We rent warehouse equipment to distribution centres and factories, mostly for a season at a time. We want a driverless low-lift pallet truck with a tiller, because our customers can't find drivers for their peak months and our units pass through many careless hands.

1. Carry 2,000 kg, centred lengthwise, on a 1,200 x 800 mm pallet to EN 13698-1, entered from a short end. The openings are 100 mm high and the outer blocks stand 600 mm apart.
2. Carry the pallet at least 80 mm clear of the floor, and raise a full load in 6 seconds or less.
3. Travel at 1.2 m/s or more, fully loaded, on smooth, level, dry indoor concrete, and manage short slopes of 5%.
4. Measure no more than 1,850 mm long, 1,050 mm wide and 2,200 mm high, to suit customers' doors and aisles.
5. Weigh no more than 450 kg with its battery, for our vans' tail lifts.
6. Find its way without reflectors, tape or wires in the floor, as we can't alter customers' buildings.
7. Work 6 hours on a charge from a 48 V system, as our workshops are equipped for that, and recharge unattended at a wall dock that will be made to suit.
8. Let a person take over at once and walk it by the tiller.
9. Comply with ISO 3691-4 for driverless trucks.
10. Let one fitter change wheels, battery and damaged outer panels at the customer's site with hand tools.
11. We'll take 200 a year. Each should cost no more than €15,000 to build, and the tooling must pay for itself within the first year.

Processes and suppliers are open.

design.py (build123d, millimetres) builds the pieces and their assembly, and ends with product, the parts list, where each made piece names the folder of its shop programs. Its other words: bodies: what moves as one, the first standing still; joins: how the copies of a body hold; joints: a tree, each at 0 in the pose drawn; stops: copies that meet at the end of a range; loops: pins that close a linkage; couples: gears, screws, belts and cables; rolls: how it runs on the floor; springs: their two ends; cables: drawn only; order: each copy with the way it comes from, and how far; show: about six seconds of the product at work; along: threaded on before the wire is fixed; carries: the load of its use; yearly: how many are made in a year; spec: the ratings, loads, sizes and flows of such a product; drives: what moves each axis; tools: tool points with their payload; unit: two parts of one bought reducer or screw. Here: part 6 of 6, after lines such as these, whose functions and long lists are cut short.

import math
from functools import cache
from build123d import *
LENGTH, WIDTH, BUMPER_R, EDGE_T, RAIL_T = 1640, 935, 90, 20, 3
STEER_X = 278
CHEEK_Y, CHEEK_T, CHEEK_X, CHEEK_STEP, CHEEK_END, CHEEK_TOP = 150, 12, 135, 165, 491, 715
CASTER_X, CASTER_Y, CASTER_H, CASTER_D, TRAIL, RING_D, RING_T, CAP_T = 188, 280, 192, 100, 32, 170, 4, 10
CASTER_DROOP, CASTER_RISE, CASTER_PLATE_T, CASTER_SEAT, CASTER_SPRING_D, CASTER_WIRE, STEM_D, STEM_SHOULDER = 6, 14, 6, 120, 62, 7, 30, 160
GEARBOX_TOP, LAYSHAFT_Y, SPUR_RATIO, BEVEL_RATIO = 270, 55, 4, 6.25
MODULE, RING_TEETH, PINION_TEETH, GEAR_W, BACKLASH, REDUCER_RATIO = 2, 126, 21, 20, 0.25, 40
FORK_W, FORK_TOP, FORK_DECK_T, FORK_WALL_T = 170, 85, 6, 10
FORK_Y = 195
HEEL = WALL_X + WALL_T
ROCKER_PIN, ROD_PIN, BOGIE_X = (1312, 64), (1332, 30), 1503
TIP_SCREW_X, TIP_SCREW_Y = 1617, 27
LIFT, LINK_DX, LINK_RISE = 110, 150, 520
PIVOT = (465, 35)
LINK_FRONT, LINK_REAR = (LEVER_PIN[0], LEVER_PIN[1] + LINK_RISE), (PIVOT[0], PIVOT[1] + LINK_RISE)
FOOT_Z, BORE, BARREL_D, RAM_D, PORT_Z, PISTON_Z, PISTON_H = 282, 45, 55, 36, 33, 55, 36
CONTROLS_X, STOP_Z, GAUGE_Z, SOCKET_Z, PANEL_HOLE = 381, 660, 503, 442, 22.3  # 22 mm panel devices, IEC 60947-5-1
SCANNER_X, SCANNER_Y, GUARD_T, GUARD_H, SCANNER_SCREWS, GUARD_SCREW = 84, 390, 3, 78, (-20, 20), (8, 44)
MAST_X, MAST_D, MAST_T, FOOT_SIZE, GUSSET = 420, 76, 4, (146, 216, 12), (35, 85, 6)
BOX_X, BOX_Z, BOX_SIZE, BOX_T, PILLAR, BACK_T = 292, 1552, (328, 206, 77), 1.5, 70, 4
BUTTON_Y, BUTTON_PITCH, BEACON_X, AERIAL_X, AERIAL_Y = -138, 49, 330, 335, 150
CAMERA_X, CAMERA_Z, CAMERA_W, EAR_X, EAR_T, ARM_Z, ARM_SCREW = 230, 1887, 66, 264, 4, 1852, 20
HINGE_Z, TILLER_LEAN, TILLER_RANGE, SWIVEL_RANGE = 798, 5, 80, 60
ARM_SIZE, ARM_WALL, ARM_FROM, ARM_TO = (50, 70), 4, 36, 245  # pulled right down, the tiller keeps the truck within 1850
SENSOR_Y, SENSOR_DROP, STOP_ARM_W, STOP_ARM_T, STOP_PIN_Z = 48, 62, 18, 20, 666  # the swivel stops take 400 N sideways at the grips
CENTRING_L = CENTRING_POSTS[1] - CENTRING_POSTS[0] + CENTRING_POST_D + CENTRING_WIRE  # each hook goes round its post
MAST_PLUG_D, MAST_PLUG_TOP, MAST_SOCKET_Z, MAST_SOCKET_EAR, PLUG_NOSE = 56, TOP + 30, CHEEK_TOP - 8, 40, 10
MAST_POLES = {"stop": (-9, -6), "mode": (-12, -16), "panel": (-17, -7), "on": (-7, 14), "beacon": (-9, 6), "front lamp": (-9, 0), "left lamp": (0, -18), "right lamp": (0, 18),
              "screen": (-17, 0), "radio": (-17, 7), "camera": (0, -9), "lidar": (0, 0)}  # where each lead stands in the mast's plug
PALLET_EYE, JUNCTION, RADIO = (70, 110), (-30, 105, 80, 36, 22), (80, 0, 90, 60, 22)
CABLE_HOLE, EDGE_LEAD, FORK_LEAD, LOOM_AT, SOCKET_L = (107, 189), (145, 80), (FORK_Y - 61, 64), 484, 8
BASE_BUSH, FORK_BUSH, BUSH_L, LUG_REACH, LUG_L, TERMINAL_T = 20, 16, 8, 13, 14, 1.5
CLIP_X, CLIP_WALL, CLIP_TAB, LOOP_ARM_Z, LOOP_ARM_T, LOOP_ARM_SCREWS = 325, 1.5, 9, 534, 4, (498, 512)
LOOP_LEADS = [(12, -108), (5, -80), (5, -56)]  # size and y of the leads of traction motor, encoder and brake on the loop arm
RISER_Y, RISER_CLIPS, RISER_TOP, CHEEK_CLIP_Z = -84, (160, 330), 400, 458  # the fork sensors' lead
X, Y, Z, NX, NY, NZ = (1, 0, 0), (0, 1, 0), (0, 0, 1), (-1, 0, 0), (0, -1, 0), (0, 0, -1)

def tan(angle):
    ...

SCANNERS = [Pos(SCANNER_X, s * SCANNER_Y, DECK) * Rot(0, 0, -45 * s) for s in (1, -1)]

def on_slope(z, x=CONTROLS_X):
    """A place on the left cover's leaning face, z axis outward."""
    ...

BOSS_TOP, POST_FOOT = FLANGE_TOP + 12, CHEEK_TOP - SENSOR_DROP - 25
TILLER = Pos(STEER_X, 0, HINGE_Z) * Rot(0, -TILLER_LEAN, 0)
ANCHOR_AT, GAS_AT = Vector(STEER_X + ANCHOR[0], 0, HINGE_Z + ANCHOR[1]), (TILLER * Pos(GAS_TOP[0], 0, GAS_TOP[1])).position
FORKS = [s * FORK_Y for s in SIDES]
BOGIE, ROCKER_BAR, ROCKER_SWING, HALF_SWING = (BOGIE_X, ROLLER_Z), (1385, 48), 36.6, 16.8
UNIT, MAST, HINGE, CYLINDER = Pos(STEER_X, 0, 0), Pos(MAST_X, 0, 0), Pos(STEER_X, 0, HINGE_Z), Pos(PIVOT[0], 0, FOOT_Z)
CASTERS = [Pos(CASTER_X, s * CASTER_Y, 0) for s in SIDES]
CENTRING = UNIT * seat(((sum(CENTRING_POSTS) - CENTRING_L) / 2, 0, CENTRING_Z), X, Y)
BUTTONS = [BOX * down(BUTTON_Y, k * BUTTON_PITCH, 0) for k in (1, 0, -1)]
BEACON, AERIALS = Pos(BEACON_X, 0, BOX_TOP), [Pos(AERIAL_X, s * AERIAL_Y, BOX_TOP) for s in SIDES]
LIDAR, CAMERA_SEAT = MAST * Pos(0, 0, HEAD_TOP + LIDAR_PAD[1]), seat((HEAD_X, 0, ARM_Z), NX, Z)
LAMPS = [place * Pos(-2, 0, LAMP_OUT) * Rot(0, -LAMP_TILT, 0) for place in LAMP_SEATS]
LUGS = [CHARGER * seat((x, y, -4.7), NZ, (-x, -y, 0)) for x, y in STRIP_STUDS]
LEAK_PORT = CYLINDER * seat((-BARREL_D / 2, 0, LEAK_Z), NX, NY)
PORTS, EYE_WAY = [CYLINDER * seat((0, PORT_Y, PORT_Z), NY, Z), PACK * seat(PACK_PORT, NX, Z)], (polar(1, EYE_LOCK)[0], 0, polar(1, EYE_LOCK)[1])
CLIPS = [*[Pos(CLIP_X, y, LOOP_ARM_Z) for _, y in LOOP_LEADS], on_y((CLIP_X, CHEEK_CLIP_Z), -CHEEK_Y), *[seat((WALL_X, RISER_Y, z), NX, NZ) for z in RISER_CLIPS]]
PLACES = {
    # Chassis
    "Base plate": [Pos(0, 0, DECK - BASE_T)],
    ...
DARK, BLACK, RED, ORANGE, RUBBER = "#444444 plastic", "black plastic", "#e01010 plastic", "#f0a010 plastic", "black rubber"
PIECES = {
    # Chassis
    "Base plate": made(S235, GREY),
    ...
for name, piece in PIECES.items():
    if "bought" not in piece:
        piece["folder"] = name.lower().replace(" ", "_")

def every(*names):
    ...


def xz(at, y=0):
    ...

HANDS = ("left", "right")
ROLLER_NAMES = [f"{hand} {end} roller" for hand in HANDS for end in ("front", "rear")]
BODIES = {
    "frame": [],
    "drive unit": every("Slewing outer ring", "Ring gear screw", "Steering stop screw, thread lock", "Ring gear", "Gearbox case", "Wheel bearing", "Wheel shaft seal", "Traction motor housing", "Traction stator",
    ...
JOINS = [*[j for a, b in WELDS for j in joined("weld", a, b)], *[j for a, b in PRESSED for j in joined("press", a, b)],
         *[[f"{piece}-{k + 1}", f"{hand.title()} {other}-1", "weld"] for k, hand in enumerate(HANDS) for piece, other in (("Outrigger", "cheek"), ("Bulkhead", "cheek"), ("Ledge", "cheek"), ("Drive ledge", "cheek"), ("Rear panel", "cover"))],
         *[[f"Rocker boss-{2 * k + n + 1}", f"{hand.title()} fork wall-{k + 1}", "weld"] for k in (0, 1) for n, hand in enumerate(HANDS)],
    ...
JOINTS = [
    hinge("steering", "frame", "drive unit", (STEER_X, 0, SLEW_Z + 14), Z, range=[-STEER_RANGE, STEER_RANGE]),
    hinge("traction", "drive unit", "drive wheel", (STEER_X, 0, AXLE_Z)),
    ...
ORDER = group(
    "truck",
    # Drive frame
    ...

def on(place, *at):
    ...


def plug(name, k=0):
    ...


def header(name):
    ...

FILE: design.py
def pole(name, z):
    return (MAST_X + MAST_POLES[name][0], MAST_POLES[name][1], z)


def cable(d, finish, *way):
    """Through corners, each bent at 3.5 diameters. A body's name starts a new stretch; between two stretches the cable hangs free."""
    stretches, through = [] if isinstance(way[0], str) else [("frame", [])], []
    for item in way:
        stretches.append((item, [])) if isinstance(item, str) else stretches[-1][1].append(Vector(item))
    for body, points in stretches:
        legs = [b - a for a, b in zip(points, points[1:])]
        room = [leg.length / (1 if k in (0, len(legs) - 1) else 2) for k, leg in enumerate(legs)]
        spots = [(points[0], legs[0])]
        for k, (u, v) in enumerate(zip(legs, legs[1:])):
            t = min(3.5 * d * tan(u.get_angle(v) / 2), room[k], room[k + 1])
            spots += [(points[k + 1] - u.normalized() * t, u), (points[k + 1] + v.normalized() * t, v)]
        spots.append((points[-1], legs[-1]))
        through += [[body, [round(c, 2) for c in p], [round(c, 4) for c in v.normalized()]] for k, (p, v) in enumerate(spots) if not k or (p - spots[k - 1][0]).length > 0.5]
    return {"d": d, "finish": finish, "through": through}


def tip_lead(s, k):
    """From a fork's tip sensor along its inner wall, under the rocker's boss and through the back wall."""
    side = lambda x, y, z: (x, s * (FORK_Y - y), z)
    return cable(4, SIGNAL, "forks", side(TIP_SCREW_X - 11, 22, 73), side(1594, 22, 73), side(1566, 68, 73), side(1400, 68, 73), side(1345, 68, 41), side(1285, 68, 41), side(1220, 68, 73),
                 side(600, 68, 73), (560, s * FORK_LEAD[0], FORK_LEAD[1]), (LOOM_AT, s * FORK_LEAD[0], FORK_LEAD[1]), (LOOM_AT, plug("Junction box", k).Y, FORK_LEAD[1]), plug("Junction box", k))


def scanner_lead(s):
    return [on(SCANNERS[s < 0], 0, 0, GUARD_T), (SCANNER_X, s * SCANNER_Y, 78), (CABLE_HOLE[0], s * CABLE_HOLE[1], 78)]


def in_clip(k, x=0):
    return on(CLIPS[k], x, 0, (LOOP_LEADS[0][0] if k == 0 else 5) / 2 + CLIP_WALL)


def steering_loop(k, name, z, *corners):
    """From a plug on the drive unit, then free in half a turn round the steering axis, which bends tighter or wider as it steers, to its clip."""
    start = plug(name)
    return ["drive unit", start, (start.X, start.Y, z), *[(STEER_X + x, y, z) for x, y in corners], "frame", in_clip(k, STEER_X - CLIP_X)]


def tiller_lead(y):
    """Down the arm, round the hinge and through the post's bore."""
    return ["tiller", on(TILLER, 17, y, ARM_TO), on(TILLER, 17, y, 45), "tiller post", on(HINGE, 14, y, 0), on(HINGE, 14, y, -14), on(HINGE, 0, y, -36), on(HINGE, 0, y, -60),
            "frame", (STEER_X, y, POST_FOOT + 8)]


def mast_lead(d, finish, name, z, *way):
    """From z it falls straight to its place in the plug."""
    return cable(d, finish, *way, pole(name, z), pole(name, MAST_PLUG_TOP))


def cover_lead(d, finish, z, depth, k, *way):
    """From the back of a device on the left cover's slope."""
    end = plug("Cover plug", k)
    return cable(d, finish, on(on_slope(z), 0, 0, -depth), on(on_slope(z), 0, 0, -depth - 3.5 * d), *way, (end.X, end.Y, 300), end)


# Supply rails
#   48 V: battery, 51.2 V 40 Ah, 150 A peak > isolator > fuse box. 125 A: main contactor > traction drive (16 mm2), and from its terminals through the branch fuses,
#         40 A: pump contactor > pump motor (6 mm2), 25 A: steering drive (2.5 mm2). 5 A: precharge relay and its 22 ohm > the drives, for a second before the main contactor closes (1.5 mm2).
#         63 A: charge contactor < blocking diode < charging strips, which the battery can never feed (10 mm2). 10 A: converter (1.5 mm2), which the mode switch turns on and off.
#   24 V: converter, limited to 8 A > IO board with its loads, sensors and CAN nodes (2.6 A, fused at 4 A), computer (1.1 A), safety controller with both scanners, the steering encoder
#         and two coils (1.1 A), network switch (1.5 A), which feeds lidar, camera, screen and radio over Ethernet.
#   Both rails float: the frame carries no current.
# Drivers
#   traction motor (110 A peak), its brake and encoder: traction drive. Steering motor (30 A peak) and its encoder: steering drive. Pump motor (25 A): pump contactor.
#   Coils of the pump and charge contactors, lowering solenoid, speaker, beacon, boundary lamps: low-side outputs of the IO board.
#   Lift switches, fork tip and pallet sensors, start button, pilot contacts: inputs of the IO board.
#   CAN with 24 V: tiller head and angle sensor > IO board > computer > battery > traction drive > steering drive > gauge. A second CAN: computer > safety controller.
#   Safety controller, two channels each. In: both stop buttons, safety edge, both scanners, mode switch, reset (the start button's second contact), the tiller's belly button and tilt contacts,
#         traction encoder (through its drive), steering encoder. It chooses the scanners' fields by mode, speed, direction and wheel angle; in manual it mutes them, holds the truck to
#         walking pace and stops it on the belly button or with the tiller let go.
#         Out: safe torque off of both drives, which closes the brake; two relay contacts in series in the plus of the lowering solenoid and the pump coil; precharge relay and main contactor,
#         which opens for the stop buttons and the edge and stays shut through a scanner's stop.
#   The mast's twelve leads part at a plug under its foot, and the left cover's seven at a plug on the base plate, which a hand reaches with the hood off.
# Leads that run side by side are tied together and to the plates; the ties, and the plugs on the leads' ends, are left out
LIVE, RETURN, POWER, SIGNAL, SAFETY, NETWORK = "#c02020 rubber", RUBBER, "#e07010 rubber", "#707070 rubber", "#e0c020 rubber", "#2060c0 rubber"
LAMP_LEAD_Z = on(LAMPS[0], -14, 0, -17).Z
HOSE_Y, HOSE_X, HOSE_Z, RISER_X = on(PORTS[0], 0, 0, 18).Y, on(PORTS[1], 0, 0, 18).X, 510, in_clip(4).X
CABLES = [
    # 48 V
    cable(8, LIVE, plug("Battery"), (276, 197, 666), (380, 197, 666), (380, 255, 666), (442, 255, 666), plug("Isolator")),  # battery plus
    cable(8, LIVE, plug("Isolator", 1), (442, 250, 624), (380, 250, 624), (380, 250, 685), (211, 250, 685), (211, 250, 571), plug("Fuse box")),  # isolator
    cable(8, RETURN, plug("Battery", 1), (276, 237, 630), (189, 237, 630), (189, 237, 571), plug("Fuse box", 1)),  # battery minus
    cable(8, LIVE, plug("Fuse box", 2), (211, 240, 545), (150, 240, 545), (150, 150, 545), (150, 150, 620), (150, -180, 620), (250, -180, 620), (250, -180, 553), (250, -260, 553),
          (172, -260, 553), plug("Main contactor")),  # to the main contactor
    cable(8, RETURN, plug("Fuse box", 3), (189, 235, 545), (189, 235, 470), (189, 170, 470), (115, 170, 470), (115, 170, 300), (115, -260, 300), (175, -260, 300),
          plug("Traction drive", 6)),  # main minus
    cable(8, LIVE, plug("Main contactor", 2), (172, -265, 527), (235, -265, 527), (235, -265, 380), (175, -265, 380), plug("Traction drive")),  # main plus
    cable(4, LIVE, plug("Fuse box", 7), (189, 215, 493), (150, 215, 493), (150, 150, 493), (120, 150, 493), (120, 150, 320), (120, -230, 320), (162, -230, 320), (162, -230, 255),
          plug("Precharge relay")),  # to the precharge relay
    cable(4, LIVE, plug("Precharge relay", 2), (162, -240, 231), (205, -240, 231), (205, -240, 280), (235, -240, 280), (235, -240, 250), plug("Branch fuses", 4)),  # precharge of the drives
    cable(7, POWER, plug("Traction drive", 8), (223, -260, 300), (170, -260, 300), (170, -260, 210), (257, -260, 210), (257, -260, 264),
          plug("Branch fuses", 1)),  # to the steering fuse, two cores
    cable(7, POWER, plug("Branch fuses", 3), (257, -250, 236), (110, -250, 236), (110, -250, 477), (175, -250, 477), plug("Steering drive")),  # steering supply, two cores
    cable(6, LIVE, plug("Traction drive", 7), (199, -255, 300), (199, -255, 350), (260, -255, 350), (260, -255, 264), (213, -255, 264), plug("Branch fuses")),  # to the pump fuse
    cable(6, LIVE, plug("Branch fuses", 2), (213, -230, 236), (145, -230, 236), (145, -180, 236), (145, -180, 415), (230, -180, 415), (230, -255, 415), (230, -255, 527),
          plug("Pump contactor", 2)),  # to the pump contactor
    cable(6, LIVE, plug("Pump contactor"), (230, -255, 553), (230, -255, 620), (230, -197, 620), (410, -197, 620), plug("Pump motor")),  # pump plus
    cable(6, RETURN, plug("Pump motor", 1), (410, -227, 620), (410, -180, 620), (325, -180, 620), (325, -180, 300), (325, -265, 300), (247, -265, 300), plug("Traction drive", 9)),  # pump minus
    cable(7, LIVE, plug("Cover socket"), (362.5, -265, 127), (415, -265, 127), (415, -265, 233), (312, -265, 233), plug("Charge diode", 1)),  # to the charge diode
    cable(7, LIVE, plug("Charge diode"), (312, -260, 253), (365, -260, 253), (365, -260, 527), (288, -260, 527), plug("Charge contactor", 2)),  # to the charge contactor
    cable(7, LIVE, plug("Charge contactor"), (288, -260, 553), (288, -260, 645), (288, -175, 645), (155, -175, 645), (155, 175, 645), (155, 175, 570), (155, 235, 570), (211, 235, 570),
          (211, 235, 519), plug("Fuse box", 4)),  # charging plus
    cable(7, RETURN, plug("Cover socket", 1), (377.5, -270, 127), (377.5, -270, 210), (115, -270, 210), (115, 180, 210), (115, 180, 519), (115, 230, 519), (189, 230, 519),
          plug("Fuse box", 5)),  # charging minus
    cable(6, POWER, plug("Fuse box", 6), (211, 225, 493), (140, 225, 493), (140, 150, 493), (140, 150, 625), (140, -180, 625), (140, -180, 575), (240, -180, 575), (240, -230, 575),
          (240, -230, 479), (293, -230, 479), plug("Converter")),  # converter supply, two cores
    # Motors, brake, encoders and hoses
    cable(12, POWER, *steering_loop(0, "Traction motor housing", 515, (42, 80), (-20, 80)), (395, -108, 541.5), (395, -108, 380), (125, -108, 380), (125, -280, 380), (295, -280, 380),
          plug("Traction drive", 5)),  # traction motor
    cable(5, SIGNAL, *steering_loop(2, "Brake", 516, (2, 66), (-20, 66)), (410, -56, 538), (410, -155, 538), (410, -155, 475), (370, -155, 475), (370, -255, 475), (247, -255, 475),
          (247, -255, 380), plug("Traction drive", 3)),  # brake
    cable(5, SIGNAL, *steering_loop(1, "Traction encoder", 542, (0, 60), (-20, 60)), (390, -80, 538), (390, -180, 538), (335, -180, 538), (335, -180, 420), (335, -250, 420), (271, -250, 420),
          (271, -250, 380), plug("Traction drive", 4)),  # traction encoder
    cable(7, POWER, plug("Steering stator"), (381.9, 91.9, 560), (381.9, -120, 560), (381.9, -120, 433), (125, -120, 433), (125, -245, 433), (175, -245, 433),
          plug("Steering drive", 3)),  # steering motor
    cable(5, SIGNAL, plug("Steering stator", 1), (381.9, 115.9, 560), (265, 115.9, 560), (265, 115.9, 620), (265, -180, 620), (265, -180, 433), (265, -235, 433), (205, -235, 433),
          plug("Steering drive", 4)),  # steering motor's encoder
    cable(12, RUBBER, "barrel", on(PORTS[0], 28, 0, 18), (PIVOT[0], HOSE_Y, 360), "frame", (PIVOT[0], HOSE_Y, 440), (PIVOT[0], HOSE_Y, HOSE_Z), (HOSE_X, -115, HOSE_Z),
          (HOSE_X, PORTS[1].position.Y, HOSE_Z), on(PORTS[1], 28, 0, 18)),  # hydraulic hose DN6
    cable(4, RUBBER, "barrel", on(LEAK_PORT, 14, 0, 9.5), on(LEAK_PORT, 20, 0, 9.5), "frame", (400, -75, 480), (400, -100, 480), (400, -100, 530), (400, -175, 530), (345, -175, 530),
          (345, -175, 378), (345, -212, 378), plug("Oil tank")),  # leak-off tube
    # 24 V and CAN, two to four cores each
    cable(6, POWER, plug("Converter", 1), (311, -250, 479), (311, -250, 544), (115, -250, 544), (115, -22, 544), header("supply")),  # IO board supply
    cable(4, POWER, plug("Converter", 2), (293, -225, 455), (260, -225, 455), (260, -190, 455), (260, -190, 610), (260, -55, 610), (260, -55, 572), (260, -20, 572),
          plug("Network switch", 6)),  # switch supply
    cable(4, POWER, plug("Converter", 3), (311, -230, 455), (311, -230, 325), (125, -230, 325), (125, 240, 325), (125, 240, 385), (172, 240, 385), plug("Safety controller", 1)),  # safety supply
    cable(4, POWER, plug("Converter", 5), (311, -225, 431), (311, -225, 400), (311, -170, 400), (135, -170, 400), (135, -170, 445), (135, -140, 445), (175, -140, 445), (175, 122, 445),
          (175, 122, 605), (140, 122, 605), plug("Navigation computer", 3)),  # computer supply
    cable(5, SIGNAL, *tiller_lead(-2.5), (278, -2.5, 580), (278, -134, 580), (278, -134, 455), (120, -134, 455), (120, -134, 524), header("tiller")),  # tiller head
    cable(5, SIGNAL, (STEER_X - 30, 0, CHEEK_TOP - SENSOR_DROP - 8), (175, 0, 645), (175, -90, 645), (175, -90, 455), (120, -90, 455), (120, -90, 504), (120, -134, 504),
          header("angle")),  # tiller angle
    cable(5, SIGNAL, header("computer"), (120, -134, 544), (120, -134, 605), (205, -134, 605), (205, 40, 605), (140, 40, 605), (140, 102, 605), plug("Navigation computer")),  # IO board CAN
    cable(5, SIGNAL, plug("Navigation computer", 2), (140, 42, 615), (205, 42, 615), (205, 245, 615), (306, 245, 615), (306, 197, 615), plug("Battery", 2)),  # battery CAN
    cable(5, SIGNAL, plug("Battery", 3), (306, 237, 570), (345, 237, 570), (345, 170, 570), (345, 170, 635), (199, 170, 635), (199, -190, 635), (199, -190, 495), (199, -260, 495),
          (199, -260, 380), plug("Traction drive", 1)),  # traction CAN
    cable(5, SIGNAL, plug("Traction drive", 2), (223, -250, 380), (223, -250, 425), (165, -250, 425), (165, -250, 477), (205, -250, 477), plug("Steering drive", 1)),  # steering CAN
    cable(5, SIGNAL, plug("Steering drive", 2), (235, -265, 477), (325, -265, 477), (325, -265, 240), (422.5, -265, 240), (422.5, -265, 127), plug("Cover socket", 4)),  # gauge CAN
    cable(4, SIGNAL, plug("Navigation computer", 4), (140, 22, 615), (140, 140, 615), (140, 140, 450), (140, 170, 450), (140, 170, 215), (230, 170, 215), (230, 235, 215), (230, 235, 245),
          (198, 235, 245), plug("Safety controller", 14)),  # safety controller CAN
    # Stop circuit
    cable(5, SAFETY, *scanner_lead(-1), (107, -189, 200), (107, 135, 200), (107, 135, 345), (107, 240, 345), (107, 240, 305), (198, 240, 305), plug("Safety controller", 8)),  # left scanner
    cable(5, SAFETY, *scanner_lead(1), (107, 189, 210), (172, 189, 210), (172, 240, 210), (172, 240, 305), plug("Safety controller", 9)),  # right scanner
    cable(5, SAFETY, (EDGE_T, *EDGE_LEAD), (CABLE_HOLE[0], *EDGE_LEAD), (107, 145, 325), (107, 240, 325), (172, 240, 325), plug("Safety controller", 7)),  # safety edge
    cable(5, SAFETY, plug("Cover socket", 3), (407.5, -270, 127), (407.5, -270, 220), (125, -270, 220), (125, -175, 220), (125, -175, 260), (125, 250, 260), (125, 250, 325), (198, 250, 325),
          plug("Safety controller", 6)),  # side stop
    cable(5, SAFETY, pole("stop", MAST_SOCKET_Z), (411, -6, 645), (411, 35, 645), (198, 35, 645), (198, 250, 645), (198, 250, 385), plug("Safety controller")),  # mast stop
    cable(5, SAFETY, pole("mode", MAST_SOCKET_Z), (408, -16, 655), (345, -16, 655), (345, 145, 655), (240, 145, 655), (240, 145, 605), (240, 260, 605), (198, 260, 605), (198, 260, 285),
          plug("Safety controller", 10)),  # mode and reset
    cable(4, SAFETY, *tiller_lead(2.5), (278, 2.5, 605), (278, 145, 605), (278, 145, 445), (135, 145, 445), (135, 175, 445), (135, 175, 285), (135, 235, 285), (172, 235, 285),
          plug("Safety controller", 11)),  # belly button and tilt contacts
    cable(5, SAFETY, plug("Traction drive", 11), (295, -250, 300), (295, -250, 210), (190, -250, 210), (190, -145, 210), (150, -145, 210), (150, 145, 210), (198, 145, 210), (198, 240, 210),
          (198, 240, 265), plug("Safety controller", 12)),  # speed and direction
    cable(5, SAFETY, plug("Steering encoder"), (174.1, 103.9, 415), (174.1, 145, 415), (130, 145, 415), (130, 145, 265), (130, 240, 265), (172, 240, 265),
          plug("Safety controller", 13)),  # wheel angle
    cable(4, SAFETY, plug("Safety controller", 2), (198, 250, 365), (198, 250, 300), (125, 250, 300), (125, -245, 300), (125, -245, 270), (271, -245, 270), (271, -245, 300),
          plug("Traction drive", 10)),  # traction torque off
    cable(4, SAFETY, plug("Safety controller", 3), (172, 235, 365), (125, 235, 365), (125, 235, 330), (125, -230, 330), (235, -230, 330), (235, -230, 433),
          plug("Steering drive", 5)),  # steering torque off
    cable(4, SAFETY, plug("Safety controller", 4), (198, 240, 345), (130, 240, 345), (130, 155, 345), (130, 155, 615), (130, -90, 615), (130, -90, 540), (130, -245, 540), (172, -245, 540),
          plug("Main contactor", 1)),  # main contactor coil
    cable(4, SAFETY, plug("Safety controller", 15), (172, 235, 245), (120, 235, 245), (120, 235, 205), (120, -240, 205), (162, -240, 205), (162, -240, 243),
          plug("Precharge relay", 1)),  # precharge coil
    cable(4, SAFETY, plug("Safety controller", 5), (172, 240, 345), (172, 240, 405), (172, 180, 405), (172, 180, 515), (115, 180, 515), (115, -118, 515), (115, -118, 484),
          header("safety")),  # contacts in the feed of the lowering solenoid and the pump coil
    # Outputs, two cores each
    cable(4, SIGNAL, header("pump"), (120, -36, 564), (120, -36, 595), (155, -36, 595), (155, -190, 595), (190, -190, 595), (190, -190, 540), (190, -245, 540), (230, -245, 540),
          plug("Pump contactor", 1)),  # pump coil
    cable(4, SIGNAL, header("charge"), (110, -48, 564), (110, -48, 510), (110, -170, 510), (288, -170, 510), (288, -255, 510), (288, -255, 540), plug("Charge contactor", 1)),  # charge coil
    cable(4, SIGNAL, header("valve"), (120, -60, 564), (120, -60, 425), (120, -240, 425), (315, -240, 425), (315, -340, 425), (425, -340, 425), plug("Pump manifold")),  # lowering solenoid
    cable(4, SIGNAL, header("speaker"), (120, -72, 564), (120, -72, 595), (155, -72, 595), (155, -72, 450), (155, 175, 450), (225, 175, 450), (225, 175, 225), (400, 175, 225), (400, 340, 225),
          plug("Speaker")),  # speaker
    cable(4, SIGNAL, pole("beacon", MAST_SOCKET_Z), (411, 6, 690), (440, 6, 690), (440, 80, 690), (290, 80, 690), (290, 80, 595), (120, 80, 595), (120, -84, 595), (120, -84, 564),
          header("beacon")),  # beacon
    cable(4, SIGNAL, pole("front lamp", MAST_SOCKET_Z), (411, 0, 685), (411, 35, 685), (411, 35, 635), (205, 35, 635), (205, -96, 635), (205, -96, 605), (120, -96, 605), (120, -96, 564),
          header("front lamp")),  # front lamp
    cable(4, SIGNAL, pole("left lamp", MAST_SOCKET_Z), (420, -18, 690), (420, -108, 690), (185, -108, 690), (185, -108, 600), (120, -108, 600), (120, -108, 564),
          header("left lamp")),  # left lamp
    cable(4, SIGNAL, pole("right lamp", MAST_SOCKET_Z), (420, 18, 635), (420, -25, 635), (275, -25, 635), (275, -170, 635), (275, -170, 600), (115, -170, 600), (115, -170, 564),
          (115, -120, 564), header("right lamp")),  # right lamp
    # Inputs
    cable(4, SIGNAL, on(PLACES["Lift switch"][0], 0, 0, -50), (395, 205, 577), (230, 205, 577), (230, 175, 577), (230, 175, 455), (160, 175, 455), (160, -35, 455), (120, -35, 455),
          (120, -35, 484), header("low")),  # forks down
    cable(4, SIGNAL, on(PLACES["Lift switch"][1], 0, 0, -50), (395, 205, 643), (395, 205, 590), (395, 165, 590), (120, 165, 590), (120, -20, 590), (120, -20, 484), (120, -50, 484),
          header("high")),  # forks up
    tip_lead(-1, 0),  # left fork tip
    tip_lead(1, 2),  # right fork tip
    cable(4, SIGNAL, "forks", on(PLACES["Pallet sensor"][0], 0, 0, -45), (455, *PALLET_EYE), (455, *JUNCTION[:2]), plug("Junction box", 3)),  # pallet sensor
    cable(5, SIGNAL, "forks", plug("Junction box", 1), (LOOM_AT, plug("Junction box", 1).Y, 50), (RISER_X, RISER_Y, 50), (RISER_X, RISER_Y, RISER_CLIPS[1] + 15),
          (LOOM_AT, RISER_Y, RISER_TOP - 30), (LOOM_AT, RISER_Y, RISER_TOP), (LOOM_AT, -140, RISER_TOP), (LOOM_AT - 20, -140, RISER_TOP), "frame", in_clip(3, 6), (120, -146, 458),
          (120, -146, 525), (120, -68, 525), (120, -68, 484), header("forks")),  # fork sensors
    cable(5, SIGNAL, pole("panel", MAST_SOCKET_Z), (403, -7, 685), (403, -125, 685), (175, -125, 685), (175, -125, 445), (120, -125, 445), (120, -125, 484), (120, -86, 484),
          header("panel")),  # start button
    cable(4, SIGNAL, pole("on", MAST_SOCKET_Z), (413, 14, 665), (350, 14, 665), (350, -140, 665), (350, -140, 545), (350, -225, 545), (350, -225, 431), (293, -225, 431),
          plug("Converter", 4)),  # on and off
    cable(4, SIGNAL, plug("Cover socket", 2), (392.5, -275, 127), (392.5, -275, 215), (120, -275, 215), (120, -275, 440), (120, -101, 440), (120, -101, 484), header("pilot")),  # pilot contacts
    # Ethernet
    cable(6, NETWORK, plug("Navigation computer", 1), (140, 72, 605), (230, 72, 605), (230, 72, 655), (230, -40, 655), (230, -40, 572), plug("Network switch", 5)),  # computer
    cable(6, NETWORK, plug("Cover socket", 5), (437.5, -255, 127), (340, -255, 127), (340, -255, 175), (340, -170, 175), (340, -170, 625), (275, -170, 625), (275, -60, 625), (275, -60, 572),
          plug("Network switch", 4)),  # service socket
    cable(6, NETWORK, pole("screen", MAST_SOCKET_Z), (403, 0, 675), (403, -135, 675), (230, -135, 675), (230, -135, 598), (230, -40, 598), plug("Network switch", 1)),  # screen
    cable(6, NETWORK, pole("radio", MAST_SOCKET_Z), (403, 7, 685), (403, 70, 685), (285, 70, 685), (285, 70, 598), (285, 0, 598), plug("Network switch", 3)),  # radio
    cable(6, NETWORK, pole("camera", MAST_SOCKET_Z), (420, -9, 645), (305, -9, 645), (305, -60, 645), (230, -60, 645), (230, -60, 598), plug("Network switch")),  # camera
    cable(6, NETWORK, pole("lidar", MAST_SOCKET_Z), (420, 0, 675), (345, 0, 675), (345, -70, 675), (285, -70, 675), (285, -70, 598), (285, -20, 598), plug("Network switch", 2)),  # lidar
    # On the left cover, to its plug
    cable(7, LIVE, on(LUGS[0], LUG_REACH, 0, LUG_L), (407, -319, 270), plug("Cover plug")),  # charging strip plus
    cable(7, RETURN, on(LUGS[1], LUG_REACH, 0, LUG_L), (407, -343, 240), plug("Cover plug", 1)),  # charging strip minus
    cable(2, SIGNAL, on(LUGS[2], LUG_REACH, 0, LUG_L), (416, -349, 255), (395, -349, 255), (395, -349, 205), (420, -349, 205), plug("Cover plug", 2)),  # pilot contact
    cable(2, SIGNAL, on(LUGS[3], LUG_REACH, 0, LUG_L), (398, -349, 255), (370, -349, 255), (370, -349, 210), (394, -349, 210), plug("Cover plug", 3)),  # pilot contact
    cover_lead(5, SAFETY, STOP_Z, 28, 4, (345, -265, 560), (345, -300, 380)),  # side stop
    cover_lead(5, SIGNAL, GAUGE_Z, 36, 5, (355, -312, 420)),  # gauge
    cover_lead(6, NETWORK, SOCKET_Z, 28, 6),  # service socket
    # In the mast, to its plug
    mast_lead(5, SAFETY, "stop", BOX_Z + 25, on(BUTTONS[0], 0, 0, -28), (344, BUTTON_Y, BOX_Z + BUTTON_PITCH), (344, -6, BOX_Z + 25)),  # stop button
    mast_lead(5, SAFETY, "mode", BOX_Z - 10, on(BUTTONS[1], 5, 0, -28), (346, BUTTON_Y + 5, BOX_Z), (346, -60, BOX_Z + 19), (346, 0, BOX_Z + 19), (MAST_X - 24, 0, BOX_Z + 19)),  # mode switch and reset
    mast_lead(5, SIGNAL, "panel", BOX_Z - 25, on(BUTTONS[1], 0, -5, -28), (340, BUTTON_Y, BOX_Z - 5), (346, -7, BOX_Z - 25)),  # start button
    mast_lead(4, SIGNAL, "on", BOX_Z + 32, on(BUTTONS[1], -5, 0, -28), (352, BUTTON_Y - 5, BOX_Z), (352, -100, BOX_Z + 32), (352, 0, BOX_Z + 32), (MAST_X - 27, 0, BOX_Z + 32)),  # on and off
    cable(4, SIGNAL, on(BUTTONS[1], 0, 5, -28), on(BUTTONS[1], 0, 5, -44), on(BUTTONS[2], 0, 0, -44), on(BUTTONS[2], 0, 0, -28)),  # start button to the mode switch, four cores
    mast_lead(4, SIGNAL, "beacon", BOX_Z + 25, on(BEACON, 10, 0, -21), on(BEACON, 22, 0, -21), (BEACON_X + 22, 6, BOX_Z + 25)),  # beacon
    mast_lead(4, SIGNAL, "front lamp", LAMP_LEAD_Z, on(LAMPS[0], -14, 0, -11), on(LAMPS[0], -14, 0, -17)),  # front lamp
    mast_lead(4, SIGNAL, "left lamp", LAMP_LEAD_Z, on(LAMPS[1], -14, 0, -11), on(LAMPS[1], -14, 0, -17)),  # left lamp
    mast_lead(4, SIGNAL, "right lamp", LAMP_LEAD_Z, on(LAMPS[2], -14, 0, -11), on(LAMPS[2], -14, 0, -17)),  # right lamp
    mast_lead(6, NETWORK, "screen", BOX_Z - 25, plug("Screen")),  # screen
    mast_lead(6, NETWORK, "radio", BOX_Z - 25, plug("Radio"), (352.5, 60, 1484), (343, 7, 1484), (343, 7, BOX_Z - 25)),  # radio
    mast_lead(6, NETWORK, "camera", ARM_Z - 40, (EAR_X + 6, 0, CAMERA_Z - 16), (EAR_X + 6, 0, ARM_Z), (MAST_X - 18, 0, ARM_Z)),  # camera
    cable(6, NETWORK, LIDAR.position, pole("lidar", MAST_PLUG_TOP)),  # lidar
    cable(3, RUBBER, on(AERIALS[0], 0, 0, -12), (AERIAL_X, -AERIAL_Y, 1614), (342, 20, 1614), (352.5, 60, 1614), plug("Radio", 1)),  # left aerial
    cable(3, RUBBER, on(AERIALS[1], 0, 0, -12), (AERIAL_X, AERIAL_Y, 1606), (352.5, 100, 1606), plug("Radio", 2)),  # right aerial
]


def forks_to(lift, swing):
    """The floor keeps the bogies level while the rockers swing."""
    return {"move": {"lift": lift, "left bogie": -swing, "right bogie": -swing}, "seconds": 0.6, "steady": True}


product = {
    "name": "Autonomous pallet truck",
    "yearly": 200,
    "pieces": PIECES,
    "bodies": BODIES,
    "joins": JOINS,
    "joints": JOINTS,
    "stops": [*[{"joint": f"{hand} caster stem", "at": at, "between": [f"Caster stem-{k + 1}", f"Caster plate-{k + 1}"]} for k, hand in enumerate(HANDS) for at in (-CASTER_DROOP, CASTER_RISE)],
              {"joint": "lift", "at": 0, "between": ["Piston-1", "Cylinder foot-1"]}, {"joint": "lift", "at": LIFT, "between": ["Piston-1", "Cylinder gland-1"]},
              {"joint": "tiller", "at": 0, "between": ["Yoke plate-1", "Anchor pin-1"]}, {"joint": "tiller", "at": TILLER_RANGE, "between": ["Yoke plate-1", "Anchor pin-1"]},
              {"joint": "tiller swivel", "at": -SWIVEL_RANGE, "between": ["Stop arm-1", "Swivel stop-1"]}, {"joint": "tiller swivel", "at": SWIVEL_RANGE, "between": ["Stop arm-1", "Swivel stop-2"]}],
    "loops": [{"between": ["ram", "forks"], "at": xz(LINK_REAR), "axis": list(Y)}, {"between": ["upper links", "forks"], "at": xz(LINK_REAR), "axis": list(Y)},
              *[{"between": [f"{hand} rod", f"{hand} rocker"], "at": xz(ROD_PIN, c), "axis": list(Y)} for hand, c in zip(HANDS, FORKS)],
              {"between": ["gas spring rod", "tiller post"], "at": list(ANCHOR_AT), "axis": list(Y)}],
    "couples": [{"follows": "pinion", "drive": "steering", "ratio": -RING_TEETH / PINION_TEETH, "between": ["Steering pinion-1", "Ring gear-1"]},
                {"follows": "encoder pinion", "drive": "steering", "ratio": -RING_TEETH / PINION_TEETH, "between": ["Steering pinion-2", "Ring gear-1"]},
                {"follows": "steering rotor", "drive": "pinion", "ratio": REDUCER_RATIO, "between": ["Steering rotor-1", "Steering reducer output-1"], "unit": True},
                {"follows": "layshaft", "drive": "traction", "ratio": BEVEL_RATIO, "between": ["Layshaft-1", "Wheel shaft-1"], "unit": True},
                {"follows": "traction rotor", "drive": "layshaft", "ratio": -SPUR_RATIO, "between": ["Gearbox pinion-1", "Layshaft-1"], "unit": True}],
    "springs": [*[{"copy": f"Caster spring-{k + 1}", "from": [f"{hand} caster stem", list(on(CASTERS[k], 0, 0, CASTER_SEAT))], "to": ["frame", list(on(CASTERS[k], 0, 0, CASTER_H - CASTER_PLATE_T))]}
                  for k, hand in enumerate(HANDS)],
                {"copy": "Centring spring-1", "from": ["tiller post", list(CENTRING.position)], "to": ["frame", list(on(CENTRING, 0, 0, CENTRING_L))]}],
    "drives": [{"joint": "traction", "by": ["Traction stator-1", "Traction rotor-1"], "rated": 114, "peak": 300, "speed": 698, "brake": True},
               {"joint": "steering", "by": ["Steering stator-1", "Steering rotor-1"], "rated": 250, "peak": 450, "speed": 75},
               {"joint": "lift", "by": ["Cylinder barrel-1", "Ram-1"], "rated": 23000, "peak": 25400, "speed": 25, "brake": True}],  # 145 and 160 bar; its brake is the check valve
    "tools": [{"on": f"Fork deck-{k + 1}", "at": [HEEL + 600, c, FORK_TOP], "payload_kg": 1000} for k, c in enumerate(FORKS)],
    "rolls": {"along": list(NX), "driven_by": "traction",
              "wheels": [["traction", "Drive tyre-1"], *[[name, f"Roller tyre-{k + 1}"] for k, name in enumerate(ROLLER_NAMES)], *[[f"{hand} caster wheel", f"Caster wheel-{k + 1}"] for k, hand in enumerate(HANDS)]]},
    "carries": [{"on": every("Fork deck"), "newtons": 19620}],
    "cables": CABLES,
    "order": ORDER,
    "show": [{"move": {"traction": 300}, "seconds": 1.2}, forks_to(LIFT / 2, HALF_SWING), forks_to(LIFT, ROCKER_SWING), {"move": {"traction": 0}, "seconds": 1.2},
             {"move": {"steering": 90, "tiller": 50, "tiller swivel": SWIVEL_RANGE}, "seconds": 1}, {"move": {"steering": 0, "tiller": 0, "tiller swivel": 0}, "seconds": 1}, forks_to(LIFT / 2, HALF_SWING), forks_to(0, 0)],
    "spec": {"size": [LENGTH, WIDTH, 1973], "grams": 400000, "volts": 48, "watts": 250, "run_hours": 6, "loads": [{"in": "Cylinder barrel-1", "bar": 160}],
             "flows": [{"of": "oil", "bar": 160, "in": list(on(PORTS[0], 26, 0, 18)), "out": list(on(CYLINDER, 0, 0, PISTON_Z - 3)), "bore": 5}]},
}
